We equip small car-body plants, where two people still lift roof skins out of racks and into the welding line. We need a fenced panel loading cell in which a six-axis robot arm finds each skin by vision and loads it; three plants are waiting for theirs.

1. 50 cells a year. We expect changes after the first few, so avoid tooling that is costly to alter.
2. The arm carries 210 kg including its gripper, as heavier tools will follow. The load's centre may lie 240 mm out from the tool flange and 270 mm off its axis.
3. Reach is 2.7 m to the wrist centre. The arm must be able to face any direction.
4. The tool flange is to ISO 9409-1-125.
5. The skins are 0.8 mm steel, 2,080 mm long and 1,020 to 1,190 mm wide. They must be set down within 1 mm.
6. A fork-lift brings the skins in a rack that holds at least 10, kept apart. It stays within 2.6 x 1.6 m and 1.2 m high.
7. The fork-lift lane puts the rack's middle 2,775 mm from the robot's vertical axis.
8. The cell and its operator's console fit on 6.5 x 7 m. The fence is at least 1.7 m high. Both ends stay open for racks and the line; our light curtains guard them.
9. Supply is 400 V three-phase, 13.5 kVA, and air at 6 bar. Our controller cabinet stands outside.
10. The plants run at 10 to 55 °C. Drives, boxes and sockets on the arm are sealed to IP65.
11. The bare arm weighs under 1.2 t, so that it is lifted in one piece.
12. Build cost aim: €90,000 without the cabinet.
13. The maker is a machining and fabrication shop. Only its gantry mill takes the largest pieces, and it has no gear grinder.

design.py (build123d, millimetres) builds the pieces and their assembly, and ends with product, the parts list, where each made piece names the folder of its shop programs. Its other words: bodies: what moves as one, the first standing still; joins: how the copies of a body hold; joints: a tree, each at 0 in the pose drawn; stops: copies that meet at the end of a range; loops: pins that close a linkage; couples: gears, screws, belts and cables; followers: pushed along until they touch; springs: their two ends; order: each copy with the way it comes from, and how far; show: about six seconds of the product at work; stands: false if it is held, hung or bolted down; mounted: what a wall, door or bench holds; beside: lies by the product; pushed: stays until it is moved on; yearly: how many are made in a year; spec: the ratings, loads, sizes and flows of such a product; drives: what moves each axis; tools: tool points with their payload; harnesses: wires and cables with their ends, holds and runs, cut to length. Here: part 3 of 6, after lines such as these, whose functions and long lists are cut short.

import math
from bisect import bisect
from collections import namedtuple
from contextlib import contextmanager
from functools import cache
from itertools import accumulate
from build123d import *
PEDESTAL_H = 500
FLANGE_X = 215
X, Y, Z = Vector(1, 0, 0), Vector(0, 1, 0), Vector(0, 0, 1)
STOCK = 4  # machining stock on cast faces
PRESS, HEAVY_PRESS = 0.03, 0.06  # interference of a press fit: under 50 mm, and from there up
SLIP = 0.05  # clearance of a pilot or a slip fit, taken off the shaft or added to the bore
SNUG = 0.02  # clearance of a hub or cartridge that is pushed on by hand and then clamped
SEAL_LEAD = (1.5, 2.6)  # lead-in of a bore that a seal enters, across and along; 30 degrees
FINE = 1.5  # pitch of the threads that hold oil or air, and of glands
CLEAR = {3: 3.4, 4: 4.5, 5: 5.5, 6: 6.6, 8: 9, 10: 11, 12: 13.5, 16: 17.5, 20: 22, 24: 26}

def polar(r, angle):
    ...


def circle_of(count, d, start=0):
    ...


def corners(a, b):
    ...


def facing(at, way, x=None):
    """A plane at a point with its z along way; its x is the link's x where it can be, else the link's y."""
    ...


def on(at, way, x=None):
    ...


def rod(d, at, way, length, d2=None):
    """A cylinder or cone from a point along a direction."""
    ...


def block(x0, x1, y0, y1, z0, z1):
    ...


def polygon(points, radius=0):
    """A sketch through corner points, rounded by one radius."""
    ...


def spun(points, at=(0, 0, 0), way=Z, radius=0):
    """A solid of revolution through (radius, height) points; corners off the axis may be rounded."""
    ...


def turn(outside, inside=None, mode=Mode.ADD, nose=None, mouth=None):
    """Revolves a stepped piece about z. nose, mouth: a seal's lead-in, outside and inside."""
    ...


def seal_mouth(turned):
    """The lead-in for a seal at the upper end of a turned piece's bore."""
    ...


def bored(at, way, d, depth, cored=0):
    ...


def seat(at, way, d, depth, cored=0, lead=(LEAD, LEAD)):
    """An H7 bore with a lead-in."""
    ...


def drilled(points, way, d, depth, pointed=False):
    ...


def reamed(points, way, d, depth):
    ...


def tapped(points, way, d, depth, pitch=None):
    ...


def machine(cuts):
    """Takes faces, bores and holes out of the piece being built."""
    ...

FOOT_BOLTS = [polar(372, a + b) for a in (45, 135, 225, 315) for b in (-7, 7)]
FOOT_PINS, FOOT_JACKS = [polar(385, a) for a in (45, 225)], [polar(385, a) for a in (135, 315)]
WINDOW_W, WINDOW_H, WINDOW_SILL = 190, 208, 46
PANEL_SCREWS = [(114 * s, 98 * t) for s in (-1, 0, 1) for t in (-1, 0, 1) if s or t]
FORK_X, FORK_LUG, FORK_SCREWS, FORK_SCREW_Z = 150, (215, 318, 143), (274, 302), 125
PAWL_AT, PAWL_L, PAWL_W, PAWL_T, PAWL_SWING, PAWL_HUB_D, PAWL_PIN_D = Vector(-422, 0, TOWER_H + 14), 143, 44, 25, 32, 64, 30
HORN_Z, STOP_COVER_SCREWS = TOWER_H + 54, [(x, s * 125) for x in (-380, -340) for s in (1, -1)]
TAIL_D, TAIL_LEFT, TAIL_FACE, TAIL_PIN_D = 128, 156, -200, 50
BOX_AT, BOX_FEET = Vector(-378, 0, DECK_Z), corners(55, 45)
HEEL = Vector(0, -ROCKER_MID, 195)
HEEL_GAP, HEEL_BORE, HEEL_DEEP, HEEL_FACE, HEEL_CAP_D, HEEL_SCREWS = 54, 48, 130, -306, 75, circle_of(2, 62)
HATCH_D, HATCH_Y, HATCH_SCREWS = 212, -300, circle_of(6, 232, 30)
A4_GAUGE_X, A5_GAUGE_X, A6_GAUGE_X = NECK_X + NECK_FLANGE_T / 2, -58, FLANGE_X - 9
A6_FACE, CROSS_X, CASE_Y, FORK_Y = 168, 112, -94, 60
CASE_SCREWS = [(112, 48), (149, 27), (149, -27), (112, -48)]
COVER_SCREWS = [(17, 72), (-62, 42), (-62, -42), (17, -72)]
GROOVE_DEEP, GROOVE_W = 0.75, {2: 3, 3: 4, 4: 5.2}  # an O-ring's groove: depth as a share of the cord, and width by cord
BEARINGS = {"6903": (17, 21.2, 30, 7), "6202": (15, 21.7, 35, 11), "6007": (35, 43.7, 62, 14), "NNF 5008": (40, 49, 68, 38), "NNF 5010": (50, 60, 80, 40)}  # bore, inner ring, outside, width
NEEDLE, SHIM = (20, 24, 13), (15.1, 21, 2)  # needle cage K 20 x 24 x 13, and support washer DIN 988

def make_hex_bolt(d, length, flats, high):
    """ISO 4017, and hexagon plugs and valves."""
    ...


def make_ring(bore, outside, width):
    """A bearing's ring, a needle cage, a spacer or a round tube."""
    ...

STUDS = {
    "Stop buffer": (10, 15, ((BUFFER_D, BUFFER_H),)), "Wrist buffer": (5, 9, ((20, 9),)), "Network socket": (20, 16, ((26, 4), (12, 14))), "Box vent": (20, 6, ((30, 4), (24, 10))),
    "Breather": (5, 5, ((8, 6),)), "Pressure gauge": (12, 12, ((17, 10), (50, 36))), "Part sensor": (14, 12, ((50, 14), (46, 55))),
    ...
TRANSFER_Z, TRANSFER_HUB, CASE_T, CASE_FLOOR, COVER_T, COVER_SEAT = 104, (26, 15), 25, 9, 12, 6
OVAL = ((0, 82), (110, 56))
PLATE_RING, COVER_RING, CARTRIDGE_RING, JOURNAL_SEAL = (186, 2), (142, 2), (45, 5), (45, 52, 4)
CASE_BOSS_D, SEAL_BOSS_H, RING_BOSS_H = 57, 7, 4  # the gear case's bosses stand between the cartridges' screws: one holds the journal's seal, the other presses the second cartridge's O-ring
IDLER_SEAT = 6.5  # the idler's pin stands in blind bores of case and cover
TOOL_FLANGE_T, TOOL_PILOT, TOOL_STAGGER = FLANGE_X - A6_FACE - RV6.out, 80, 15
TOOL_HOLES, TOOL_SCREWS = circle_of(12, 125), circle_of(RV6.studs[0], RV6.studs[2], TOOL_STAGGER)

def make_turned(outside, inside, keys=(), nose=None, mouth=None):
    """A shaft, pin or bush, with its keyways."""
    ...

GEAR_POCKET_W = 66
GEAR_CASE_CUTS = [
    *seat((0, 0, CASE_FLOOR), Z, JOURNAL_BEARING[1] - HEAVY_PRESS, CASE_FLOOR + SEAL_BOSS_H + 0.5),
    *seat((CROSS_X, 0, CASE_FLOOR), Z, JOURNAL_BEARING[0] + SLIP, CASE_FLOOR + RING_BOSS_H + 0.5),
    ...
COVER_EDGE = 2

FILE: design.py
COVER_CUTS = [
    *seat((CROSS_X / 2, 0, 0), -Z, NEEDLE[0], IDLER_SEAT + 1), *[c for x in (0, CROSS_X) for c in bored((x, 0, 0), -Z, 32, 6)],
    *drilled([(*p, 0) for p in CASE_SCREWS + COVER_SCREWS], -Z, CLEAR[8], COVER_T + 0.5), *drilled([(A5_GAUGE_X, 0, 0)], -Z, 22, COVER_T + 0.5),
    *[c for p in CASE_SCREWS[::3] + COVER_SCREWS for c in bored((*p, COVER_T), Z, 24, COVER_T - COVER_SEAT, cored=CLEAR[8])],
]


def oval():
    (xa, ra), (xb, rb) = OVAL
    lean = math.degrees(math.acos((ra - rb) / (xb - xa)))
    (a, b), (c, d) = [[(x + polar(r, s * lean)[0], polar(r, s * lean)[1]) for s in (1, -1)] for x, r in OVAL]
    with BuildSketch(mode=Mode.PRIVATE) as outline:
        with BuildLine():
            ThreePointArc(a, (xa - ra, 0), b)
            Line(b, d)
            ThreePointArc(d, (xb + rb, 0), c)
            Line(c, a)
        make_face()
    return outline.sketch


def cover_ring_line(wider=0):
    """The oval that the cover's O-ring is laid to, round the gear pocket."""
    with BuildSketch(mode=Mode.PRIVATE) as line:
        with Locations((CROSS_X / 2, 0)):
            SlotCenterToCenter(CROSS_X, round(sum(COVER_RING) - 2 * CROSS_X / math.pi, 1) + wider)
    return line.sketch


@cache
def make_cover_seal():
    path = cover_ring_line().wire()
    with BuildPart() as seal:
        with BuildSketch(Plane(path @ 0, z_dir=path % 0)):
            Circle(COVER_RING[1] / 2)
        sweep(path=path)
    return seal.part


@cache
def make_gear_case():
    cord = COVER_RING[1]
    groove = cover_ring_line(GROOVE_W[cord]) - cover_ring_line(-GROOVE_W[cord])
    with BuildPart() as case:
        extrude(oval(), CASE_T, dir=Z)
        add([rod(CASE_BOSS_D, (x, 0, 0), -Z, high) for x, high in ((0, SEAL_BOSS_H), (CROSS_X, RING_BOSS_H))])
        extrude(Pos(0, 0, CASE_T) * groove, GROOVE_DEEP * cord, dir=-Z, mode=Mode.SUBTRACT)
        with BuildSketch(Plane((CROSS_X / 2, 0, CASE_FLOOR))):
            SlotCenterToCenter(CROSS_X, GEAR_POCKET_W)
        extrude(amount=CASE_T, mode=Mode.SUBTRACT)
        machine(GEAR_CASE_CUTS)
    return case.part


@cache
def make_wrist_cover():
    with BuildPart() as cover:
        extrude(oval(), COVER_T, dir=Z)
        chamfer(cover.edges().group_by(Axis.Z)[-1], COVER_EDGE)
        machine(COVER_CUTS)
    return cover.part


# ---------------------------------------------------------------- Counterbalance (z from the rear pivot toward the rocker, x up)
CYLINDER_BORE, ROD_D, ROD_CHROME, ACCUMULATOR_X = 60, 40, 0.03, 106  # the rod is ground under size by its chrome
CHAMBER_D = 64  # the oil ways open into a wider bore, so that the piston's seal passes clear of their edges
EYE_FLAT, BARREL_Z, MANIFOLD_Z, MANIFOLD_L, PORT_Z = 58, 84, 340, 56, 368
MANIFOLD_X, MANIFOLD_W = 132, 100
GLAND_Z = MANIFOLD_Z + MANIFOLD_L
PISTON_Z, ROD_END_Z = -502, -84  # from the rocker's pin
EYE = ((-30, (136, 43)), (-30, (70, -20), (80, 43)))
EYE_SCREWS = circle_of(4, 104, 45)
EYE_CUTS = tapped([(*p, 43) for p in EYE_SCREWS], Z, 6, 14)
CYLINDER_END = ((EYE_FLAT, (50, 68), (80, BARREL_Z), (CYLINDER_BORE - 0.2, BARREL_Z + 6)), None)
BREATHER = Vector(-40, 0, 76)  # vents the room behind the piston
CYLINDER_END_CUTS = [*drilled([(0, 0, BARREL_Z + 6)], Z, 5, 19, True), *drilled([BREATHER], -X, 4.2, 39), *tapped([BREATHER], -X, 5, 8)]
EYE_SPACER = ((20, (79.5, 43)), (20, (70, 43)))
BARREL = ((BARREL_Z, (80, MANIFOLD_Z + 20)), (BARREL_Z, (CYLINDER_BORE, MANIFOLD_Z + 20)))
GLAND_NOSE_D, GLAND_BORE = 58, ROD_D + 0.3
GLAND = ((GLAND_Z - 18, (CHAMBER_D - SLIP, GLAND_Z - 12), (CHAMBER_D - 4.6, GLAND_Z - 8), (CHAMBER_D - SLIP, GLAND_Z), (98, GLAND_Z + 16), (GLAND_NOSE_D, GLAND_Z + 30)),
         (GLAND_Z - 18, (GLAND_BORE, GLAND_Z + 25), (ROD_D + 3, GLAND_Z + 30)))
# Closed grooves, from the oil outward, for the guide band (ISO 10766), the U-cup (ISO 5597) and the wiper (ISO 6195 A): diameter, start, width
BAND_PLAY = 0.2  # the guide band stays free on the rod in the cold
BAND_GROOVE, CUP_GROOVE, WIPER_GROOVE = GLAND_GROOVES = (45, GLAND_Z - 14, 15), (50, GLAND_Z + 6, 8), (48, GLAND_Z + 22, 5)
GLAND_SCREWS = circle_of(6, 82, 30)
GLAND_CUTS = drilled([(*p, GLAND_Z + 16) for p in GLAND_SCREWS], Z, CLEAR[8], 17)
# The piston runs on two bands of guide tape, with a compact seal between them (ISO 7425-1): bore, outside, width
PISTON_SEAL, GUIDE_RING, PISTON_D, PISTON_L = (49, CYLINDER_BORE, 4.2), (57, CYLINDER_BORE, 6), CYLINDER_BORE - 0.4, 40
PISTON_SEAL_Z, GUIDE_RING_Z, ROD_RING, ROD_RING_Z = PISTON_Z + 18, (PISTON_Z + 5, PISTON_Z + 29), (22, 2.5), PISTON_Z + 31
PISTON = ((PISTON_Z, *[s for (d, _, width), z in ((GUIDE_RING, GUIDE_RING_Z[0]), (PISTON_SEAL, PISTON_SEAL_Z), (GUIDE_RING, GUIDE_RING_Z[1])) for s in ((PISTON_D, z), (d, z + width))], (PISTON_D, PISTON_Z + PISTON_L)),
          (PISTON_Z, (24, PISTON_Z + 22), (26, PISTON_Z + PISTON_L)))
PISTON_ROD = ((PISTON_Z + 1, (24, PISTON_Z + 20), (19.5, PISTON_Z + 26), (26 - SLIP, ROD_RING_Z - 1.75), (ROD_RING[0], ROD_RING_Z + 1.75), (26 - SLIP, PISTON_Z + PISTON_L),
               (ROD_D - 2 * ROD_CHROME, ROD_END_Z), (19.5, ROD_END_Z + 6), (24, ROD_END_Z + 33)), None)
ROD_NOSE = (ROD_END_Z, 2, 5)  # lead-in for the gland's seals
ROD_THREADS = ((PISTON_Z + 1, PISTON_Z + 20), (ROD_END_Z + 33, ROD_END_Z + 6))
# The rod's eye has its bore along z and its shank toward -x. The rear eye's bearing locates the cylinder, so this one's seat has no shoulder
HEEL_PIN_D, _, ROD_EYE_BORE, HEEL_BEARING_W = BEARINGS["NNF 5008"]
ROD_EYE_D, ROD_EYE_W, ROD_EYE_SHANK = 94, 36, 44
ROD_EYE_CUTS = seat(Z * ROD_EYE_W / 2, Z, ROD_EYE_BORE - PRESS, ROD_EYE_W + 1)
ROD_EYE_JIG = tapped([X * ROD_END_Z], -X, 24, 35)
MANIFOLD_CUTS = [
    *bored((0, 0, MANIFOLD_Z), -Z, 80.2, 20),
    *tapped([(s * ACCUMULATOR_X, 0, MANIFOLD_Z) for s in (1, -1)], -Z, 20, 18, FINE), *drilled([(s * ACCUMULATOR_X, 0, MANIFOLD_Z) for s in (1, -1)], -Z, 10, 29),
    *seat((0, 0, GLAND_Z), Z, CHAMBER_D, MANIFOLD_L - 19, lead=SEAL_LEAD),
    *tapped([(*p, GLAND_Z) for p in GLAND_SCREWS], Z, 8, 17),
]
GAUGE_AT = Vector(70, MANIFOLD_W / 2, PORT_Z)
MANIFOLD_JIG = [
    *[c for s in (1, -1) for c in drilled([(s * MANIFOLD_X, 0, PORT_Z)], X * s, 11, 104) + tapped([(s * MANIFOLD_X, 0, PORT_Z)], X * s, 16, 14, FINE)],
    *drilled([GAUGE_AT], Y, 6, MANIFOLD_W / 2), *tapped([GAUGE_AT], Y, 12, 15, FINE),
]
TAIL_PIN = ((-105, (TAIL_PIN_D + HEAVY_PRESS, -35), (60, -20), (TAIL_PIN_D, 20)), None)
TAIL_PIN_CUTS = tapped([(0, 0, 20)], Z, 12, 24)
# The two screws in the heel pin's head clamp the inner ring between the pin's shoulder and a bush on the floor of the bore
HEEL_RING_Z = [HEEL_FACE - HEEL.Y + s * HEEL_BEARING_W / 2 for s in (-1, 1)]
HEEL_CAP_GAP, HEEL_CAP_Z = 0.3, 9
HEEL_PIN = ((3 - HEEL_DEEP, (HEEL_PIN_D - SNUG, HEEL_RING_Z[1]), (HEEL_BORE - SNUG, HEEL_CAP_GAP), (HEEL_CAP_D, HEEL_CAP_Z)), None)
HEEL_PIN_CUTS = drilled([(*p, HEEL_CAP_Z) for p in HEEL_SCREWS], Z, CLEAR[6], HEEL_CAP_Z + 1)
HEEL_BUSH = ((-HEEL_DEEP, (HEEL_BORE - SNUG, HEEL_RING_Z[0])), (-HEEL_DEEP, (HEEL_PIN_D, HEEL_RING_Z[0])))


@cache
def make_cylinder_end():
    with BuildPart() as end:
        turn(*CYLINDER_END)
        machine(CYLINDER_END_CUTS)
    return end.part


def make_eye_spacer():
    return make_turned(*EYE_SPACER)


def make_barrel():
    return make_turned(*BARREL, mouth=seal_mouth(BARREL))


def make_piston():
    return make_turned(*PISTON, mouth=seal_mouth(PISTON))


@cache
def make_piston_seal():
    """Slide ring and its energising O-ring as one"""
    bore, outside, width = PISTON_SEAL
    a, b = bore / 2, outside / 2
    with BuildPart() as seal:
        revolve(Plane.XZ * polygon([(a, 1.3), (a + 3, 0.1), (b - 0.4, 0.1), (b + 0.6, width / 2), (b - 0.4, width - 0.1), (a + 3, width - 0.1), (a, width - 1.3)]), Axis.Z)
    return seal.part


def make_piston_rod():
    return make_turned(*PISTON_ROD, nose=ROD_NOSE)


@cache
def make_cylinder_eye():
    with BuildPart() as eye:
        turn(*EYE)
        split(bisect_by=Plane.YZ.offset(EYE_FLAT), keep=Keep.BOTTOM)
        machine(EYE_CUTS)
    return eye.part


@cache
def make_manifold():
    with BuildPart() as manifold:
        with BuildSketch(Plane.XY.offset(MANIFOLD_Z)):
            Rectangle(2 * MANIFOLD_X, MANIFOLD_W)
        extrude(amount=MANIFOLD_L)
        machine(MANIFOLD_CUTS)
        machine(MANIFOLD_JIG)
    return manifold.part


@cache
def make_cylinder_gland():
    with BuildPart() as gland:
        turn(*GLAND)
        add([Pos(0, 0, z) * make_ring(ROD_D, d, width) for d, z, width in GLAND_GROOVES], mode=Mode.SUBTRACT)
        machine(GLAND_CUTS)
    return gland.part


@cache
def make_tail_pin():
    with BuildPart() as pin:
        turn(*TAIL_PIN)
        machine(TAIL_PIN_CUTS)
    return pin.part


@cache
def make_heel_pin():
    with BuildPart() as pin:
        turn(*HEEL_PIN)
        machine(HEEL_PIN_CUTS)
    return pin.part


def make_heel_bush():
    return make_turned(*HEEL_BUSH)


def rod_eye_outline():
    corner = (ROD_END_Z, ROD_EYE_SHANK / 2)
    touch = math.degrees(math.atan2(corner[1], corner[0]) - math.acos(ROD_EYE_D / 2 / math.hypot(*corner)))
    a, b = [polar(ROD_EYE_D / 2, s * touch) for s in (1, -1)]
    with BuildSketch(mode=Mode.PRIVATE) as outline:
        with BuildLine():
            ThreePointArc(b, (ROD_EYE_D / 2, 0), a)
            Polyline(a, corner, (corner[0], -corner[1]), b)
        make_face()
    return outline.sketch


@cache
def make_rod_eye():
    with BuildPart() as eye:
        extrude(rod_eye_outline(), ROD_EYE_W / 2, both=True)
        machine(ROD_EYE_CUTS + ROD_EYE_JIG)
    return eye.part


@cache
def make_accumulator():
    with BuildPart() as vessel:
        with BuildSketch(Plane.XZ):
            with BuildLine():
                Polyline((16, 168), (16, 180), (0, 180), (0, -14), (10, -14), (10, 0), (20, 0), (20, 20))
                ThreePointArc((20, 20), (52, 46), (62.5, 91))
                ThreePointArc((62.5, 91), (64, 94), (62.5, 97))  # the weld between its halves
                ThreePointArc((62.5, 97), (51, 142), (16, 168))
            make_face()
        revolve(axis=Axis.Z)
        with BuildSketch(Plane.XZ):
            with BuildLine():
                Polyline((0, 164), (0, -14), (4, -14), (4, 24))
                ThreePointArc((4, 24), (45, 50), (57, 94))
                ThreePointArc((57, 94), (44, 139), (0, 164))
            make_face()
        revolve(axis=Axis.Z, mode=Mode.SUBTRACT)
    return vessel.part


@cache
def make_bellows(length, folds=11, deep=18, cuff=16, neck=18):
    """Its folds are 400 long when flat, and 280 at full stroke; the plain neck is clamped on the rod, and passes between the cheeks of the heel."""
    wide, slim = GLAND_NOSE_D / 2, ROD_D / 2
    wave = [(wide - 1 + deep * (k % 2), cuff + (length - cuff - neck) * k / (2 * folds)) for k in range(2 * folds)]
    inner = [(wide - 0.6, 0), (wide - 0.6, cuff - 1), *wave, (slim, length - neck), (slim, length)]
    outer = [(wide + 2, 0), (wide + 2, cuff - 1), *[(r + 4, z) for r, z in wave], (slim + 2, length - neck + 0.5), (slim + 2, length)]
    with BuildPart() as bellows:
        revolve(Plane.XZ * polygon(inner + outer[::-1]), Axis.Z)
    return bellows.part


@cache
def make_disc(d, thick, bore=0, holes=(), hole_d=0):
    """A round plate with a ring of holes."""
    with BuildPart() as disc:
        with BuildSketch():
            Circle(d / 2)
            if bore:
                Circle(bore / 2, mode=Mode.SUBTRACT)
            if holes:
                with Locations(*holes):
                    Circle(hole_d / 2, mode=Mode.SUBTRACT)
        extrude(amount=thick)
    return disc.part


def make_eye_lid():
    return make_disc(124, 3, 0, tuple(EYE_SCREWS), CLEAR[6])


def make_pin_washer():
    return make_disc(59, 6, CLEAR[12])


# ---------------------------------------------------------------- Fittings of the arm
FORK = (256, 390, -16, 116)
FORK_T, FORK_RIM = 15, 20

FORK_CUTS = drilled([(u, 0, FORK_T / 2) for u in FORK_SCREWS], Z, CLEAR[10], FORK_T + 1)
PANEL_W, PANEL_H, PANEL_T, GASKET_T = 256, 226, 5, 2
ROUND_SOCKETS = [Vector(48, -21), Vector(48, 21), Vector(-48, -21), Vector(-48, 21)]
# The three sockets that are potted on the harness are rear-mounting: their flanges stay behind the panel, and only their noses pass it
SOCKET_SCREWS, SOCKET_FLANGE, SOCKET_FLANGE_T, SOCKET_BODY, SOCKET_HOOD = corners(16, 68), (58, 148), 10, (43, 120), 50  # size 24 B
SOCKET_CUTS = tapped([(*p, -PANEL_T) for p in SOCKET_SCREWS], Z, 4, 8)
DATA_SOCKET_D = 25
DATA_SOCKET = ((-16, (32, -PANEL_T), (DATA_SOCKET_D, 6), (23, 12)), None)
PANEL_CUTS = drilled([(*p, PANEL_T) for p in SOCKET_SCREWS], Z, CLEAR[4], PANEL_T + 1)
PANEL_SPACER = (6.4, 12, 1.6)  # washers in the gasket's holes: the screws draw the panel down on metal, and the gasket is squeezed by a fifth
EARTH_STUD_L, EARTH_STUD_IN, SERRATED_WASHER, EARTH_WASHER, NUT_H = 40, 13, (8.4, 15, 0.8), (8.4, 16, 1.6), 6.8
PAWL_PIN = ((-45, (PAWL_PIN_D + PRESS, 0), (36, PAWL_T + 1.5), (48, PAWL_T + 8)), None)  # its head clears the thickest plate
STOP_COVER, STOP_COVER_T = (-456, -326, 141), 5
BOX_L, BOX_W, BOX_H, BOX_WALL, BOARD_Z = 164, 150, 84, 4, 18
BOARD_L, BOARD_W, BOARD_T, BOARD_HOLES = 130, 116, 1.6, corners(59, 30)
BOARD_SOCKETS = [(20, -7.5), (20, 41.5), (20, 15.5), (10, -33), (10, -51), (-16, -33), (-16, -51)]  # pin 1 of the data socket and the six resolvers'
DATA_PINS = ("+24V", "GND", "RS485_A", "RS485_B")
LID_SCREWS = corners(BOX_L / 2 - 8, BOX_W / 2 - 8)
BOX_ENTRIES = [Vector(BOX_L / 2, y, 66) for y in (46, 20, -6, -40)]
BOX_VENT = Vector(-20, BOX_W / 2, 48)
BOX_CUTS = [*tapped([BOX_VENT], Y, 20, BOX_WALL, FINE), *tapped(BOX_ENTRIES[:3], X, 12, BOX_WALL, FINE), *tapped(BOX_ENTRIES[3:], X, 20, BOX_WALL, FINE), *drilled([(*p, BOX_WALL) for p in BOX_FEET], Z, CLEAR[6], 5), *tapped([(*p, BOARD_Z) for p in BOARD_HOLES], Z, 3, 8), *tapped([(*p, BOX_H) for p in LID_SCREWS], Z, 4, 12)]
CLAMP_POST = ((-21, (16, -4), (13, 0), (30, 150)), None)
CLAMP_POST_CUTS = tapped([(0, -15, 135)], -Y, 8, 16)
HATCH_T, HATCH_HOLE = 3, 84


@cache
def make_fork_frame():
    u0, u1, v0, v1 = FORK
    with BuildPart() as frame:
        with BuildSketch():
            add(polygon([(u0, v0), (u1, v0), (u1, v1), (u0, v1)], 10))
            add(polygon([(u0 + FORK_RIM, -v0), (u1 - FORK_RIM, -v0), (u1 - FORK_RIM, v1 - FORK_RIM), (u0 + FORK_RIM, v1 - FORK_RIM)], 10), mode=Mode.SUBTRACT)
        extrude(amount=FORK_T / 2, both=True)
        machine(FORK_CUTS)
    return frame.part


def panel_outline(hole):
    with BuildSketch(mode=Mode.PRIVATE) as outline:
        RectangleRounded(PANEL_W, PANEL_H, 8)
        with Locations(*PANEL_SCREWS):
            Circle(hole / 2, mode=Mode.SUBTRACT)
    return outline.sketch


@cache
def make_connector_panel():
    with BuildPart() as panel:
        with BuildSketch():
            add(panel_outline(CLEAR[6]))
            RectangleRounded(*[s + 1 for s in SOCKET_BODY], 4, mode=Mode.SUBTRACT)
            for at, d in zip(ROUND_SOCKETS, (DATA_SOCKET_D, DATA_SOCKET_D, STUDS["Network socket"][0], STUDS["Air inlet"][0])):
                with Locations(at):
                    Circle(d / 2 + 0.2, mode=Mode.SUBTRACT)
        extrude(amount=PANEL_T)
        machine(PANEL_CUTS)
    return panel.part


@cache
def make_panel_gasket():
    with BuildPart() as gasket:
        with BuildSketch():
            add(panel_outline(PANEL_SPACER[1]))
            RectangleRounded(WINDOW_W + 8, WINDOW_H - WINDOW_SILL + 4, 6, mode=Mode.SUBTRACT)
        extrude(amount=GASKET_T)
    return gasket.part


@cache
def make_power_socket():
    """Its rear hood is potted round the motor cables."""
    with BuildPart() as socket:
        for z, high, size in ((-SOCKET_HOOD, SOCKET_HOOD + 26, SOCKET_BODY), (-PANEL_T - SOCKET_FLANGE_T, SOCKET_FLANGE_T, SOCKET_FLANGE)):
            with BuildSketch(Plane.XY.offset(z)):
                RectangleRounded(*size, 4)
            extrude(amount=high)
        machine(SOCKET_CUTS)
    return socket.part


@cache
def make_power_plug():
    with BuildPart() as plug:
        with BuildSketch():
            RectangleRounded(*SOCKET_BODY, 4)
        extrude(amount=56)
        fillet(plug.edges().group_by(Axis.Z)[-1], 1)
        turn((55, (40, 80)))
    return plug.part


@cache
def make_stop_pawl():
    with BuildPart() as pawl:
        with BuildSketch():
            Circle(PAWL_HUB_D / 2)
            with Locations((PAWL_L / 2, 0)):
                SlotCenterToCenter(PAWL_L, PAWL_W)
            Circle(PAWL_PIN[0][2][0] / 2 + 0.25, mode=Mode.SUBTRACT)
        extrude(amount=PAWL_T)
    return pawl.part


def make_pawl_pin():
    return make_turned(*PAWL_PIN)


@cache
def make_stop_cover():
    back, front, half = STOP_COVER
    with BuildPart() as cover:
        with BuildSketch():
            add(polygon([(back, 90), (back + 50, half), (front, half), (front, -half), (back + 50, -half), (back, -90)], 10))
            with Locations(*STOP_COVER_SCREWS):
                Circle(CLEAR[6] / 2, mode=Mode.SUBTRACT)
        extrude(amount=STOP_COVER_T)
    return cover.part


@cache
def make_clamp_post():
    with BuildPart() as post:
        turn(*CLAMP_POST)
        machine(CLAMP_POST_CUTS)
    return post.part


def make_hatch_cover():
    return make_disc(250, HATCH_T, HATCH_HOLE, tuple(HATCH_SCREWS), CLEAR[6])


@cache
def make_resolver_box():
    with BuildPart() as box:
        with BuildSketch():
            RectangleRounded(BOX_L, BOX_W, 9)
        extrude(amount=BOX_H)
        with BuildSketch(Plane.XY.offset(BOX_WALL)):
            Rectangle(BOX_L - 2 * BOX_WALL, BOX_W - 2 * BOX_WALL)
            with Locations(*LID_SCREWS):
                RectangleRounded(14, 14, 4, mode=Mode.SUBTRACT)
        extrude(amount=BOX_H, mode=Mode.SUBTRACT)
        add([rod(7, (*p, BOX_WALL), Z, BOARD_Z - BOX_WALL) for p in BOARD_HOLES])
        machine(BOX_CUTS)
    return box.part


@cache
def make_resolver_box_lid():
    with BuildPart() as lid:
        with BuildSketch():
            RectangleRounded(BOX_L, BOX_W, 9)
        extrude(amount=16)
        fillet(lid.edges().group_by(Axis.Z)[-1], 3)
        with BuildSketch():
            RectangleRounded(BOX_L - 2 * BOX_WALL, BOX_W - 2 * BOX_WALL, 34)
        extrude(amount=13, mode=Mode.SUBTRACT)
        with Locations(*[(*p, 16) for p in LID_SCREWS]):
            CounterBoreHole(CLEAR[4] / 2, 4, 5)
    return lid.part


def resolver_pins(axis):
    """Three twisted pairs and the thermistor; two resolvers share an excitation amplifier."""
    return *[f"{pair}_{side}" for pair in (f"EXC{(axis + 1) // 2}", f"SIN{axis}", f"COS{axis}") for side in "PN"], f"TEMP{axis}", "GND"


@cache
def make_resolver_board():
    with BuildPart() as board:
        with BuildSketch():
            Rectangle(BOARD_L, BOARD_W)
            with Locations(*BOARD_HOLES):
                Circle(1.6, mode=Mode.SUBTRACT)
        extrude(amount=BOARD_T)
    return board.part


# ---------------------------------------------------------------- Pedestal
PEDESTAL_D, PEDESTAL_WALL, TOP_PLATE_D, TOP_PLATE_T, FLOOR_PLATE_D, FLOOR_PLATE_T = 920, 10, 940, 38, 1190, 25  # wall and plates' thickness
PEDESTAL_TUBE_L = PEDESTAL_H - TOP_PLATE_T - FLOOR_PLATE_T
ANCHORS = circle_of(12, 1080, 15)
TOP_PLATE_RAW, RAW_D, TOP_PLATE_HOLES = 40, 580, circle_of(6, 480)  # the plate is faced after welding, but for its middle, by which it is held
TOP_PLATE_TAPS = tapped([(*p, TOP_PLATE_T) for p in FOOT_BOLTS], Z, 24, TOP_PLATE_T + 7)
TOP_PLATE_PINS = drilled([(*p, TOP_PLATE_T) for p in FOOT_PINS], Z, 20, 25)  # H7, reamed to the floor


def make_pedestal_tube():
    return make_ring(PEDESTAL_D - 2 * PEDESTAL_WALL, PEDESTAL_D, PEDESTAL_TUBE_L)


def make_floor_plate():
    return make_disc(FLOOR_PLATE_D, FLOOR_PLATE_T, 760, tuple(ANCHORS), CLEAR[20])


@cache
def make_top_plate():
    with BuildPart() as plate:
        add(make_disc(TOP_PLATE_D, TOP_PLATE_RAW, 400, tuple(TOP_PLATE_HOLES), CLEAR[8]))
        add(Pos(0, 0, TOP_PLATE_T) * make_ring(RAW_D, TOP_PLATE_D + 2, STOCK), mode=Mode.SUBTRACT)
        machine(TOP_PLATE_TAPS + TOP_PLATE_PINS)
    return plate.part


# ---------------------------------------------------------------- Gripper (z = 0 on the tool flange, +z toward the wrist)
ADAPTER_H, ADAPTER_D, SPIGOT_H, PLATE_PILOT = 100, 160, 6, 63
# The adapter mates with ISO 9409-1-125 above; below, a second spigot centres the gripper plate and a second pin clocks it
ADAPTER = ((-ADAPTER_H - SPIGOT_H, (PLATE_PILOT - SNUG, -ADAPTER_H), (ADAPTER_D - SLIP, 0), (TOOL_PILOT - SNUG, SPIGOT_H)), (-ADAPTER_H - SPIGOT_H, (45, SPIGOT_H)))
ADAPTER_SCREWS = TOOL_HOLES[1::2]
ADAPTER_CUTS = [*drilled([(*p, 0) for p in ADAPTER_SCREWS], Z, CLEAR[10], ADAPTER_H + 1), *reamed([(*TOOL_HOLES[0], 0)], Z, 10, 14), *reamed([(*TOOL_HOLES[0], -ADAPTER_H)], -Z, 10, 12)]
GRIP_PLATE_L, GRIP_PLATE_T, GRIP_PLATE_YS, TONGUE_W, TONGUE_Y = 660, 15, (-230, 125), 230, -345
BRIDGE_Y, BRIDGE_W, BRIDGE_BOLTS = 660, 220, (-70, 70)
RAIL, RAIL_WALL, RAIL_X, RAIL_L = 80, 4, 300, 2160  # octagonal tooling section, across its flats
RAIL_Z = -ADAPTER_H - GRIP_PLATE_T - RAIL / 2
PLATE_BOLTS = (-205, -160, 55, 100)
RAIL_BOLTS = (*PLATE_BOLTS, *[BRIDGE_Y + y for y in BRIDGE_BOLTS])
JOINT_PLATE = (100, RAIL, 6, 10)  # between a rail and the end of each tube
CROSS_D, CROSS_YS, BRACE_Y, CUP_X = 65, (-1020, 430, 1020), -285, 208
SADDLE_W, SADDLE_T, SADDLE_X, SADDLE_SCREWS = 110, 20, 95, (-43, 43)  # two saddles tie the plate's tongue to the bracing tube
OUTRIGGER_D, OUTRIGGER_L, OUTRIGGER_X = 50, 140, 450
# Each outrigger: side, y, and what it carries. The sensors must all see the roof
OUTRIGGERS = [(-1, -670, "Long sensor stem", "Scanner"), (-1, -70, "Sensor stem", "Part sensor"), (-1, 650, "Sensor stem", "Part sensor"),
              (1, -670, "Approach stem", "Approach sensor"), (1, -70, "Sensor stem", "Part sensor"), (1, 650, "Sensor stem", "Part sensor"), (1, 990, "Sensor stem", "Scanner")]
STEM_D, STEM_BORE, STEM_TOP, CROSS_CLAMP_W, CUP_H = 32, 12, RAIL_Z + 40, 60, 46
STEMS = {"Cup stem": 450, "Short cup stem": 315, "Sensor stem": 85, "Long sensor stem": 135, "Approach stem": 170}  # the last brings its sensor within range of the roof as the cups touch
# The rack's middle lies beyond the reach of a level gripper, so it picks leaning outward: the outer stems are the longer, and a ball joint sets each cup square to the roof
PICK_TILT, PICK_DEPTH = 18, 476  # the lean, and the way from the flange to the middle of the ball joints
BALL_D, BALL_Z, BALL_SHANK = 24, 17, 32  # the ball's middle lies BALL_Z under the stem, and BALL_SHANK over the cup
CRUSH_D = 14  # sleeves welded through the tubes take the bolts' squeeze


@cache
def make_square_tube(side, wall, length, holes=()):
    """A square tube along z, with holes for crush sleeves along x."""
    with BuildPart() as tube:
        with BuildSketch():
            RectangleRounded(side, side, 2 * wall)
            RectangleRounded(side - 2 * wall, side - 2 * wall, wall, mode=Mode.SUBTRACT)
        extrude(amount=length)
        machine(tube_holes(side, holes))
    return tube.part


def tube_holes(side, holes):
    return drilled([(side / 2, 0, z) for z in holes], X, CRUSH_D + 0.25, side + 1)


def make_crush_sleeve(length):
    return make_ring(CLEAR[8], CRUSH_D, length)


def octagon(flats):
    return circle_of(8, flats / math.cos(math.pi / 8), 22.5)


RAIL_CUTS = tube_holes(RAIL, [RAIL_L / 2 + y for y in RAIL_BOLTS])
CROSS_L = 2 * (RAIL_X - JOINT_PLATE[2]) - RAIL
SADDLE_CUTS = tapped([(x, RAIL / 2, 0) for x in SADDLE_SCREWS], Y, 8, 20)
BRIDGE_CUTS = drilled([(s * RAIL_X, y, GRIP_PLATE_T) for s in (-1, 1) for y in BRIDGE_BOLTS], Z, CLEAR[8], GRIP_PLATE_T + 1)


@cache
def make_gripper_rail():
    with BuildPart() as rail:
        with BuildSketch():
            add(polygon(octagon(RAIL)))
            add(polygon(octagon(RAIL - 2 * RAIL_WALL)), mode=Mode.SUBTRACT)
        extrude(amount=RAIL_L)
        machine(RAIL_CUTS)
    return rail.part


@cache
def make_rail_cap():
    """Its ribs are drawn as a plain wall"""
    with BuildPart() as cap:
        extrude(polygon(octagon(RAIL)), 4, dir=Z)
        with BuildSketch():
            add(polygon(octagon(RAIL - 2 * RAIL_WALL)))
            add(polygon(octagon(RAIL - 2 * RAIL_WALL - 5)), mode=Mode.SUBTRACT)
        extrude(amount=-14)
    return cap.part


@cache
def make_tube_saddle():
    with BuildPart() as saddle:
        with BuildSketch() as outline:
            with Locations((0, RAIL / 2)):
                Rectangle(SADDLE_W, RAIL + 5, align=(Align.CENTER, Align.MAX))
            fillet(outline.vertices().group_by(Axis.Y)[0], 35)
            Circle(CROSS_D / 2 + 0.15, mode=Mode.SUBTRACT)
        extrude(amount=SADDLE_T / 2, both=True)
        machine(SADDLE_CUTS)
    return saddle.part


@cache
def make_bridge_plate():
    with BuildPart() as plate:
        with BuildSketch():
            RectangleRounded(GRIP_PLATE_L, BRIDGE_W, 15)
        extrude(amount=GRIP_PLATE_T)
        machine(BRIDGE_CUTS)
    return plate.part


def make_cross_tube():
    return make_ring(CROSS_D - 6, CROSS_D, CROSS_L)


def make_outrigger():
    return make_ring(OUTRIGGER_D - 6, OUTRIGGER_D, OUTRIGGER_L)


@cache
def make_outrigger_cap():
    """Its ribs are drawn as a plain wall"""
    with BuildPart() as cap:
        turn((-12, (OUTRIGGER_D - 5.9, 0), (OUTRIGGER_D, 4)))
        Cylinder(OUTRIGGER_D / 2 - 5.5, 12, align=(Align.CENTER, Align.CENTER, Align.MAX), mode=Mode.SUBTRACT)
    return cap.part


@cache
def make_anchor(d, plate):
    # Stud and nut of a floor anchor; what stands in the concrete is left out
    with BuildPart() as anchor:
        add(make_hex_bolt(d, plate, 1.5 * d, 0.85 * d))
        turn((1, (d, 1.4 * d)))
    return anchor.part


@cache
def make_gripper_adapter():
    with BuildPart() as adapter:
        turn(*ADAPTER)
        machine(ADAPTER_CUTS)
    return adapter.part


@cache
def make_gripper_plate():
    with BuildPart() as plate:
        with BuildSketch():
            half = [(TONGUE_W / 2, TONGUE_Y), (TONGUE_W / 2, GRIP_PLATE_YS[0]), *[(GRIP_PLATE_L / 2, y) for y in GRIP_PLATE_YS]]
            add(polygon(half + [(-x, y) for x, y in half[::-1]], 15))
        extrude(amount=GRIP_PLATE_T)
        machine(GRIP_PLATE_CUTS + GRIP_PLATE_SEATS)
    return plate.part


VALVES_AT, VALVES, VALVE_SCREWS = Vector(0, -140), (300, 64, 48), ((-138, 0), (138, 0))
SWITCH_AT, SWITCH, SWITCH_SCREWS = Vector(0, -202), (230, 50, 33), ((-105, 0), (105, 0))
# Rotary feed-through round the adapter, for air, 24 V, fieldbus and Ethernet; a fork on the wrist cover holds its outer ring
SWIVEL_D, SWIVEL_GAP_D, SWIVEL_FOOT, SWIVEL_RING, SWIVEL_LUG, SWIVEL_SCREWS = 196, 178, (220, 26), (-62, -5), (56, 168, 29), circle_of(4, 190)
SWIVEL_PORTS = [polar(93, a) for a in (135, 112.5, 315)]
TORQUE_FORK_T = 10
TORQUE_FORK_CUTS = [*tapped([(90, 0, TORQUE_FORK_T)], Z, 8, TORQUE_FORK_T + 3), *drilled([(*p, TORQUE_FORK_T) for p in CASE_SCREWS[1:3]], Z, CLEAR[8], TORQUE_FORK_T + 1)]
TIE_MOUNT_H, TIE_YS = 6, (-790, -700, -450, 40, 210, 570, 790)
TONGUE_SCREWS = [(s * SADDLE_X, BRACE_Y + y) for s in (-1, 1) for y in SADDLE_SCREWS]
GRIP_PLATE_CUTS = [*drilled([(*p, GRIP_PLATE_T) for p in ADAPTER_SCREWS], Z, CLEAR[10], GRIP_PLATE_T + 1),
                   *drilled([(s * RAIL_X, y, GRIP_PLATE_T) for s in (-1, 1) for y in PLATE_BOLTS] + [(*p, GRIP_PLATE_T) for p in TONGUE_SCREWS], Z, CLEAR[8], GRIP_PLATE_T + 1),
                   *tapped([at + Vector(*p, GRIP_PLATE_T) for at, holes in ((VALVES_AT, VALVE_SCREWS), (SWITCH_AT, SWITCH_SCREWS)) for p in holes], Z, 6, GRIP_PLATE_T + 3),
                   *drilled([(*p, GRIP_PLATE_T) for p in SWIVEL_SCREWS], Z, CLEAR[6], GRIP_PLATE_T + 1),
                   *drilled([(*p, GRIP_PLATE_T) for p in SWIVEL_PORTS], Z, 20, GRIP_PLATE_T + 1)]
GRIP_PLATE_SEATS = seat(Z * GRIP_PLATE_T, Z, PLATE_PILOT, GRIP_PLATE_T + 0.5) + reamed([(*TOOL_HOLES[0], GRIP_PLATE_T)], Z, 10, 11)
SWIVEL_CUTS = tapped([(*p, -ADAPTER_H) for p in SWIVEL_SCREWS], -Z, 6, 12)


@cache
def make_swivel_rotor():
    low, high = SWIVEL_RING
    with BuildPart() as rotor:
        turn((-ADAPTER_H, (SWIVEL_FOOT[0], SWIVEL_FOOT[1] - ADAPTER_H), (SWIVEL_D - 8, low - 0.2), (SWIVEL_GAP_D, high + 0.2), (SWIVEL_D - 8, -1)), (-ADAPTER_H, (ADAPTER_D, -1)))
        machine(SWIVEL_CUTS)
    return rotor.part


@cache
def make_swivel_ring():
    (low, high), (wide, out, thick) = SWIVEL_RING, SWIVEL_LUG
    with BuildPart() as ring:
        turn((low, (SWIVEL_D, high)), (low, (SWIVEL_GAP_D + 0.3, high)))
        add(block(-wide / 2, wide / 2, SWIVEL_D / 2 - 6, out, high - 1 - thick, high - 1))
    return ring.part


@cache
def make_torque_fork():
    with BuildPart() as fork:
        with BuildSketch():
            add(polygon([(74, -16), (140, -40), (FLANGE_X + 30, -40), (FLANGE_X + 30, 40), (140, 40), (74, 16)], 8))
            with Locations((FLANGE_X + 22, 0)):
                RectangleRounded(40, SWIVEL_LUG[0] + 0.3, 2, mode=Mode.SUBTRACT)
        extrude(amount=TORQUE_FORK_T)
        machine(TORQUE_FORK_CUTS)
    return fork.part


@cache
def make_tie_mount():
    with BuildPart() as mount:
        add(make_block(28, 28, 1.5, 2))
        add(make_block(8, 14, TIE_MOUNT_H, 1))
        add(block(-5, 5, -3.5, 3.5, 1.5, 4.2), mode=Mode.SUBTRACT)
    return mount.part


def stem_cuts(length):
    return tapped([(0, 0, 0)], Z, 14, 16, FINE) + tapped([(0, 0, -length)], -Z, 14, 16, FINE)


@cache
def make_stem(length):
    with BuildPart() as stem:
        with BuildSketch():
            Circle(STEM_D / 2)
            Circle(STEM_BORE / 2, mode=Mode.SUBTRACT)
        extrude(amount=-length)
        machine(stem_cuts(length))
    return stem.part


def stem_offset(tube):
    return (tube + STEM_D) / 2 + 4


def clamp_screws(tube):
    """The two screws of a cross clamp's cap, and the one that pinches its stem: seat, way out, length."""
    return [*[(Vector(0, -14, s * (tube / 2 + 11)), -Y, 25) for s in (1, -1)], (Vector(11, stem_offset(tube) + STEM_D / 2 + 14, 0), X, 20)]


def clamp_cuts(tube):
    return [c for at, way, _ in clamp_screws(tube) for c in drilled([at], way, CLEAR[6], at.dot(way)) + tapped([at - way * (at.dot(way) + 1)], way, 6, at.dot(way) - 1)]


@cache
def make_cross_clamp(tube, cap=False):
    with BuildPart() as clamp:
        Cylinder(tube / 2 + 8, CROSS_CLAMP_W, rotation=(0, 90, 0))
        Box(20, 28, tube + 36)
        with Locations((0, stem_offset(tube), 0)):
            Cylinder(STEM_D / 2 + 8, 56)
        with Locations((0, stem_offset(tube) + STEM_D / 2 + 12, 0)):
            Box(22, 18, 30)
            Box(2, 30, 60, mode=Mode.SUBTRACT)
        Cylinder(tube / 2, CROSS_CLAMP_W + 2, rotation=(0, 90, 0), mode=Mode.SUBTRACT)
        with Locations((0, stem_offset(tube), 0)):
            Cylinder(STEM_D / 2, 80, mode=Mode.SUBTRACT)
        machine(clamp_cuts(tube))
        split(bisect_by=facing(-Y, -Y) if cap else facing(Y, Y))
    return clamp.part


@cache
def make_suction_cup():
    with BuildPart() as cup:
        revolve(Plane.XZ * polygon([(3, 12), (7, 12), (7, 0), (14, 0), (14, -8), (20, -11), (28, -22), (20, -33), (30, -CUP_H), (27, -CUP_H), (16, -33), (24, -22), (17, -14), (3, -14)]), Axis.Z)
    return cup.part


@cache
def make_cup_joint():
    """The socket and its locking ring as one"""
    with BuildPart() as socket:
        turn((-BALL_Z - 5, (STEM_D + 10, 0), (14, 12)), (-BALL_Z - 5, (6, 12)))
        with Locations((0, 0, -BALL_Z)):
            Sphere((BALL_D + SNUG) / 2, mode=Mode.SUBTRACT)
    return socket.part


BALL_CUTS = tapped([-Z * BALL_SHANK], -Z, 14, 13, FINE)


@cache
def make_cup_joint_ball():
    with BuildPart() as ball:
        Sphere(BALL_D / 2)
        turn((-BALL_SHANK, (20, -14), (13, 0)))
        add(spun([(0, -BALL_SHANK), (3, -BALL_SHANK), (3, 0), (10, BALL_D / 2), (0, BALL_D / 2)]), mode=Mode.SUBTRACT)
        machine(BALL_CUTS)
    return ball.part


@cache
def make_scanner():
    with BuildPart() as scanner:
        with BuildSketch():
            RectangleRounded(56, 130, 10)
        extrude(amount=150)
        turn((-12, (14, 1)))
        with Locations((0, -38, 150), (0, 38, 150)):
            Cylinder(18, 8, mode=Mode.SUBTRACT)
    return scanner.part


# ---------------------------------------------------------------- Rack and roof skins (origin under the rack's middle)
RACK_AT, RACK_W, RACK_L, RACK_H = Vector(-2775, 0, 0), 1440, 2320, 1020
RACK_TUBE, RACK_WALL, RACK_DECK, RACK_MID = 50, 3, 100, 640
DECK_TOP, MID_TOP = RACK_DECK + RACK_TUBE, RACK_MID + RACK_TUBE / 2
END_WING, SIDE_WING, WING_D, WING_BEND = 375, 700, 45, 70  # each wing runs from its corner post, and turns down onto the middle rail
WING_H = RACK_H - RACK_TUBE / 2 - MID_TOP
LABEL_PLATE_T = 3
SKID_L, SKID_D, SKID_BEND, INNER_SKID = 360, 25, 40, Vector(200, 880)
GUIDE, GUIDE_H, GUIDE_XS = 60, 980, (555, 490)  # the uprights inside the ends keep the roofs in place lengthwise
ROOF_L, ROOF_FRONT, ROOF_BACK, ROOF_CROWN, ROOF_LEDGE, ROOF_T = 2080, 1190, 1020, 36, 50, 0.8
ROOFS, ROOF_PITCH, ROOF_PLAY, ROOF_LIFT = 11, 70, 56, 400
BEAD_XS, BEAD_W, BEAD_DEEP = (-280, -150, 150, 280), 36, 4
ROOF_ROWS = ((-ROOF_L / 2, ROOF_FRONT, 0.6 * ROOF_CROWN), (0, (ROOF_FRONT + ROOF_BACK) / 2, ROOF_CROWN), (ROOF_L / 2, ROOF_BACK, 0.6 * ROOF_CROWN))  # y, width, crown
# Four cones on the floor stand in the corners of the rack's deck: they catch it 30 off its place as it is set down, and hold it within their gap
LOCATOR_D, LOCATOR_GAP = 80, 2
LOCATOR = ((0, (LOCATOR_D, 110), ((LOCATOR_D, 20), 180)), None)
# Four stacking columns carry each roof on latches of its own, which are worked by weight. A roof holds its latches down on their stop pins, and their heavy tails hold
# the latches above half out, where the next roof finds them. All higher ones have fallen back into the channel, each against the stop pin above it
COLUMN_Y, COLUMN_W, COLUMN_D, COLUMN_WALL, COLUMN_GAP = 350, 44, 95, 3, 10
LATCH = [(-64, 7), (-64, 3), (-20, -7), (8, -7), (52, 30), (52, 44), (38, 58), (28, 54), (6, 7)]  # about its pivot
LATCH_T, LATCH_PIN_D, LATCH_PIVOT_X, LATCH_STOP = 14, 6, 17, Vector(-10, 0, -10)
LATCH_READY, LATCH_BACK = 42.7, 71  # degrees up: half out its nose reaches 17 under a roof's edge, fallen back it stays 9 clear of it
LATCH_PIVOTS = [Vector(LATCH_PIVOT_X, 0, k * ROOF_PITCH - ROOF_T - LATCH_T / 2) for k in range(1, ROOFS + 1)]
TUBES = {
    "Rack sill": (RACK_TUBE, RACK_WALL, RACK_L),
    "Rack beam": (RACK_TUBE, RACK_WALL, RACK_W - 2 * RACK_TUBE),
    "Rack post": (RACK_TUBE, RACK_WALL, RACK_H - DECK_TOP),
    "Rack strut": (RACK_TUBE, RACK_WALL, MID_TOP - RACK_TUBE - DECK_TOP),
    "Rack side rail": (RACK_TUBE, RACK_WALL, SIDE_WING),
    "Rack guide": (GUIDE, RACK_WALL, GUIDE_H - RACK_DECK),
}


@cache
def make_rack_wing(reach):
    """A round tube that rises from the origin and turns toward a post at x = reach."""
    with BuildPart() as wing:
        with BuildLine(Plane.XZ):
            FilletPolyline((0, 0), (0, WING_H), (reach - RACK_TUBE / 2, WING_H), radius=WING_BEND)
        with BuildSketch():
            Circle(WING_D / 2)
            Circle(WING_D / 2 - RACK_WALL, mode=Mode.SUBTRACT)
        sweep()
    return wing.part


@cache
def make_label_plate():
    """Fills one end wing, and takes the rack's papers."""
    inside = WING_D / 2 + 2
    with BuildPart() as plate:
        with BuildSketch() as outline:
            with Locations((inside, 0)):
                Rectangle(END_WING - RACK_TUBE / 2 - inside, WING_H - inside, align=Align.MIN)
            fillet(outline.vertices().group_by(Axis.X)[0].sort_by(Axis.Y)[-1], WING_BEND - inside)
        extrude(amount=LABEL_PLATE_T / 2, both=True)
    return plate.part


@cache
def make_rack_skid():
    with BuildPart() as skid:
        with BuildLine(Plane.XZ):
            FilletPolyline((0, RACK_DECK), (0, SKID_D / 2), (SKID_L, SKID_D / 2), (SKID_L, RACK_DECK), radius=SKID_BEND)
        with BuildSketch(Plane.XY.offset(RACK_DECK)):
            Circle(SKID_D / 2)
        sweep()
    return skid.part


@cache
def make_stacking_column():
    """A channel that is open toward -x, on a foot, with a pivot pin for each latch between two stop pins."""
    half, inside = COLUMN_W / 2, COLUMN_W / 2 - COLUMN_WALL
    stops = [LATCH_PIVOTS[0] + LATCH_STOP + Z * k * ROOF_PITCH for k in range(ROOFS + 1)]
    with BuildPart() as column:
        add(block(0, COLUMN_D, -half, half, 0, (ROOFS + 1) * ROOF_PITCH - 10))
        add(block(0, COLUMN_D - COLUMN_WALL, -inside, inside, 6, RACK_H), mode=Mode.SUBTRACT)
        add([rod(LATCH_PIN_D, at - Y * inside, Y, 2 * inside) for at in LATCH_PIVOTS + stops])
    return column.part


@cache
def make_stacking_latch():
    with BuildPart() as latch:
        with BuildSketch(Plane.XZ):
            add(polygon(LATCH, 1.5))
            Circle(LATCH_PIN_D / 2 + SLIP, mode=Mode.SUBTRACT)
        extrude(amount=COLUMN_W / 2 - COLUMN_WALL - 0.3, both=True)
    return latch.part


def make_rack_locator():
    return make_turned(*LOCATOR)


def roof_arch(x, width, crown):
    radius = ((width / 2 - ROOF_LEDGE) ** 2 + crown ** 2) / (2 * crown)
    return crown - radius + math.sqrt(radius ** 2 - x * x)


def roof_top(x, y):
    """A point of the roof's upper face, between its beads."""
    (front, middle, back), t = [roof_arch(x, *row[1:]) for row in ROOF_ROWS], 2 * y / ROOF_L
    return Vector(x, y, ROOF_T + middle + t * (back - front) / 2 + t * t * ((back + front) / 2 - middle))


# The gripper as it stands on a roof, with its two rows of cups between the beads
PICK = Pos(0, 0, roof_top(CUP_X, ROOF_L / 3).Z + CUP_H + BALL_SHANK) * Rot(0, PICK_TILT, 0) * Pos(0, 0, PICK_DEPTH)


def cup_ball(x, y):
    """The ball under the gripper's stem at x, y, as it is set on a master roof: slid along the stem, and turned square to the skin."""
    z = -PICK_DEPTH
    for _ in range(4):
        ball = (PICK * Pos(x, y, z)).position
        under = roof_top(ball.X, ball.Y)
        z -= ball.Z - under.Z - CUP_H - BALL_SHANK
    square = (roof_top(ball.X + 1, ball.Y) - under).cross(roof_top(ball.X, ball.Y + 1) - under)
    return on((x, y, round(z, 1)), square.rotate(Axis.Y, -PICK_TILT))


@cache
def make_roof_skin():
    with BuildPart() as roof:
        for y, width, crown in ROOF_ROWS:
            a, b = width / 2, width / 2 - ROOF_LEDGE
            xs = [-b, *[x + s * BEAD_W / 2 for x in BEAD_XS for s in (-1, 1)], b]
            with BuildSketch(Plane.XZ.offset(-y)):
                with BuildLine():
                    for z in (0, ROOF_T):
                        for k, (x0, x1) in enumerate(zip(xs, xs[1:])):
                            ThreePointArc(*[(x, z + roof_arch(x, width, crown) - sunk) for x, sunk in ((x0, 0), ((x0 + x1) / 2, BEAD_DEEP * (k % 2)), (x1, 0))])
                    for s in (1, -1):
                        Polyline((s * b, 0), (s * a, 0), (s * a, ROOF_T), (s * b, ROOF_T))
                make_face()
        loft()
    return roof.part


@cache
def make_block(length, width, high, radius=0):
    with BuildPart() as piece:
        with BuildSketch():
            RectangleRounded(length, width, radius) if radius else Rectangle(length, width)
        extrude(amount=high)
    return piece.part


@cache
def make_module(size, holes):
    """The case of the valve block or the Ethernet switch."""
    with BuildPart() as case:
        add(make_block(*size, 4))
        with Locations(*holes):
            Hole(CLEAR[6] / 2)
    return case.part


@cache
def make_tube_cap(side, wall):
    """Its ribs are drawn as a plain wall"""
    with BuildPart() as cap:
        with BuildSketch():
            RectangleRounded(side, side, 2 * wall)
        extrude(amount=4)
        with BuildSketch():
            RectangleRounded(side - 2 * wall, side - 2 * wall, wall)
            Rectangle(side - 2 * wall - 5, side - 2 * wall - 5, mode=Mode.SUBTRACT)
        extrude(amount=-14)
    return cap.part


# ---------------------------------------------------------------- Fence
FENCE_H, FENCE_GAP, POST, POST_WALL, FRAME, FRAME_WALL = 1920, 175, 50, 2, 35, 1.5
FENCE_X, FRONT_Y, BACK_Y = -3885, -3035, 2340
BAYS = {"wide": 2185, "middle": 1550, "gate": 1270, "narrow": 930}
# Runs: first post, direction, bays. Both ends stay open for racks and the line, whose light curtains are no part of the cell.
FENCE = [((FENCE_X, FRONT_Y), 0, ("wide", "wide", "narrow")), ((FENCE_X, BACK_Y), 0, ("middle", "gate", "middle", "narrow")),
         ((-3935, -2950), 90, ("narrow",)), ((1535, -2950), 90, ("narrow",)), ((-4000, BACK_Y), -90, ("narrow",)), ((1535, BACK_Y), -90, ("narrow",))]
POST_FOOT_T, POST_FOOT_W, POST_FOOT_REACH = 15, 100, 100
FENCE_BOLTS = (400, 1700)
MESH, MESH_WIRE, MESH_Y = 50, 3, 12
STILE_Z = FENCE_GAP + FRAME
STILE_L = FENCE_H - FRAME - STILE_Z
TUBES |= {
    "Fence post": (POST, POST_WALL, FENCE_H - POST_FOOT_T, tuple(z - POST_FOOT_T for z in FENCE_BOLTS)),
    "Fence stile": (FRAME, FRAME_WALL, STILE_L, tuple(z - STILE_Z for z in FENCE_BOLTS)),
    **{f"{bay.capitalize()} fence rail": (FRAME, FRAME_WALL, pitch - POST) for bay, pitch in BAYS.items()},
}


def fields(bay):
    """How many fields of mesh a bay has."""
    count = 2 if bay == "wide" else 1
    return count, (BAYS[bay] - POST - (count + 1) * FRAME) / count


@cache
def make_mesh(bay):
    """Welded wire mesh; square wires in one plane"""
    def gaps(size):
        count = int((size - 30) // MESH)
        wires = [MESH_WIRE / 2, *[(size - count * MESH) / 2 + k * MESH for k in range(count + 1)], size - MESH_WIRE / 2]
        return [(a + MESH_WIRE / 2, b - MESH_WIRE / 2) for a, b in zip(wires, wires[1:])]

    def frame(x0, x1, z0, z1):
        return Wire.make_polygon([(x, -MESH_WIRE / 2, z) for x, z in ((x0, z0), (x1, z0), (x1, z1), (x0, z1))])

    width = fields(bay)[1]
    return Solid.extrude(Face(frame(0, width, 0, STILE_L), [frame(*x, *z) for x in gaps(width) for z in gaps(STILE_L)]), Y * MESH_WIRE)


def foot_anchors(both_ways):
    return [p for p in corners(POST_FOOT_REACH - 25, 28) if (p[0] * p[1] if both_ways else p[0]) > 0]


def foot_cuts(both_ways):
    return drilled([(*p, POST_FOOT_T) for p in [(0, 0), *foot_anchors(both_ways)]], Z, 12, POST_FOOT_T + 1)


@cache
def make_post_foot(both_ways):
    back = POST_FOOT_REACH if both_ways else POST / 2 + 8
    with BuildPart() as foot:
        with BuildSketch():
            with Locations(((POST_FOOT_REACH - back) / 2, 0)):
                RectangleRounded(POST_FOOT_REACH + back, POST_FOOT_W, 6)
        extrude(amount=POST_FOOT_T)
        machine(foot_cuts(both_ways))
    return foot.part


# ---------------------------------------------------------------- Console (origin under the middle of its back)
CONSOLE_AT, CONSOLE_W, CONSOLE_T, CHEEK_T, PLINTH_T, PLINTH_L = Vector(-3365, -3240, 0), 450, 2, 5, 20, 480
# Sheets as lines of (y, z) along their middle
CONSOLE_SHEETS = {
    "front": [(-240, PLINTH_T + 1), (-330, 150), (-260, 660), (-260, 1090), (-330, 1235)],
    "face": [(-345, 1240), (-240, 1665), (-150, 1665)],
    "back": [(-147, 1660), (-110, 1180), (-12, 1180), (-12, PLINTH_T + 1)],
}
CHEEK = [(-250, PLINTH_T), (-339, 148), (-268, 660), (-268, 1088), (-354, 1238), (-246, 1673), (-140, 1673), (-103, 1188), (-4, 1188), (-4, PLINTH_T)]
CONSOLE_BEND = 2
CONSOLE_ANCHORS = [(-150, 110), (150, 110)]
SCREEN, SCREEN_RIM, SCREEN_DEEP = (330, 220), 12, 50
PC_CUTS = tapped([(x, 0, -SCREEN_DEEP) for x in (-100, 100)], -Z, 5, 9)
SHELF_Z, SHELF, SHELF_T = 840, (380, 250), 5
(_a, _b) = [Vector(0, *p) for p in CONSOLE_SHEETS["face"][:2]]
SCREEN_WAY = X.cross(_b - _a).normalized()
SCREEN_AT = (_a + _b) / 2 + SCREEN_WAY * (CONSOLE_T / 2)
KEYBOARD_HOLE, MAINS_HOLE = Vector(0, -260, SHELF_Z + 19), Vector(0, -12, 150)
SHELF_BAR, BACK_W, BACK_LUG = (50, 10), CONSOLE_W - 2, (25, 25, 10)
BACK_LUG_CUTS = tapped([(0, 0, BACK_LUG[2])], Z, 6, BACK_LUG[2] + 2)
(_a, _b, _c, _d) = [Vector(0, *p) for p in CONSOLE_SHEETS["back"]]
BACK_SCREWS = [(a + (b - a) * share + X * s * (CONSOLE_W - BACK_LUG[0]) / 2, X.cross(b - a).normalized()) for a, b, share in ((_a, _b, 0.2), (_c, _d, 0.1), (_c, _d, 0.9)) for s in (1, -1)]
STOP_AT = (-200, 1330)  # the emergency stop, on the left cheek


def console_openings(which):
    """The cut-outs of a sheet: a sketch with its x up the sheet, its middle, and the way out."""
    if which == "face":
        return [(RectangleRounded(*[s - 2 * SCREEN_RIM + 0.6 for s in SCREEN[::-1]], 3), SCREEN_AT, SCREEN_WAY)]
    return [(Circle(10), KEYBOARD_HOLE, Y)] if which == "front" else [(Circle(10.2), MAINS_HOLE, Y), *[(Circle(4), *place) for place in BACK_SCREWS]]


@cache
def make_console_sheet(which):
    openings = console_openings(which)
    with BuildPart() as sheet:
        with BuildSketch(Plane.YZ):
            with BuildLine():
                line = FilletPolyline(*CONSOLE_SHEETS[which], radius=CONSOLE_BEND + CONSOLE_T / 2)
            trace(line, CONSOLE_T)
        extrude(amount=(BACK_W if which == "back" else CONSOLE_W) / 2, both=True)
        for opening, at, way in openings:
            extrude(facing(at, way, Z) * opening, 5, both=True, mode=Mode.SUBTRACT)
    return sheet.part


@cache
def make_console_cheek(button=False):
    with BuildPart() as cheek:
        extrude(polygon(CHEEK, 3), CHEEK_T, dir=Z)
        if button:
            with Locations(STOP_AT):
                Hole(22.3 / 2)  # IEC 60947-5-1 D22
    return cheek.part


@cache
def make_console_lug():
    with BuildPart() as lug:
        add(make_block(*BACK_LUG))
        machine(BACK_LUG_CUTS)
    return lug.part


def make_shelf_bar():
    return make_block(*SHELF_BAR, CONSOLE_W)


def make_stop_button():
    return make_turned((-13, (22, 0), (29.5, 11)), (-13, (0, 5), (18.3, 11)))


@cache
def make_stop_button_head():
    with BuildPart() as head:
        add(rod(40, (0, 0, 20), Z, 19))
        fillet(head.edges().group_by(Axis.Z)[-1], 9)
        turn((10, (18, 21)))
    return head.part
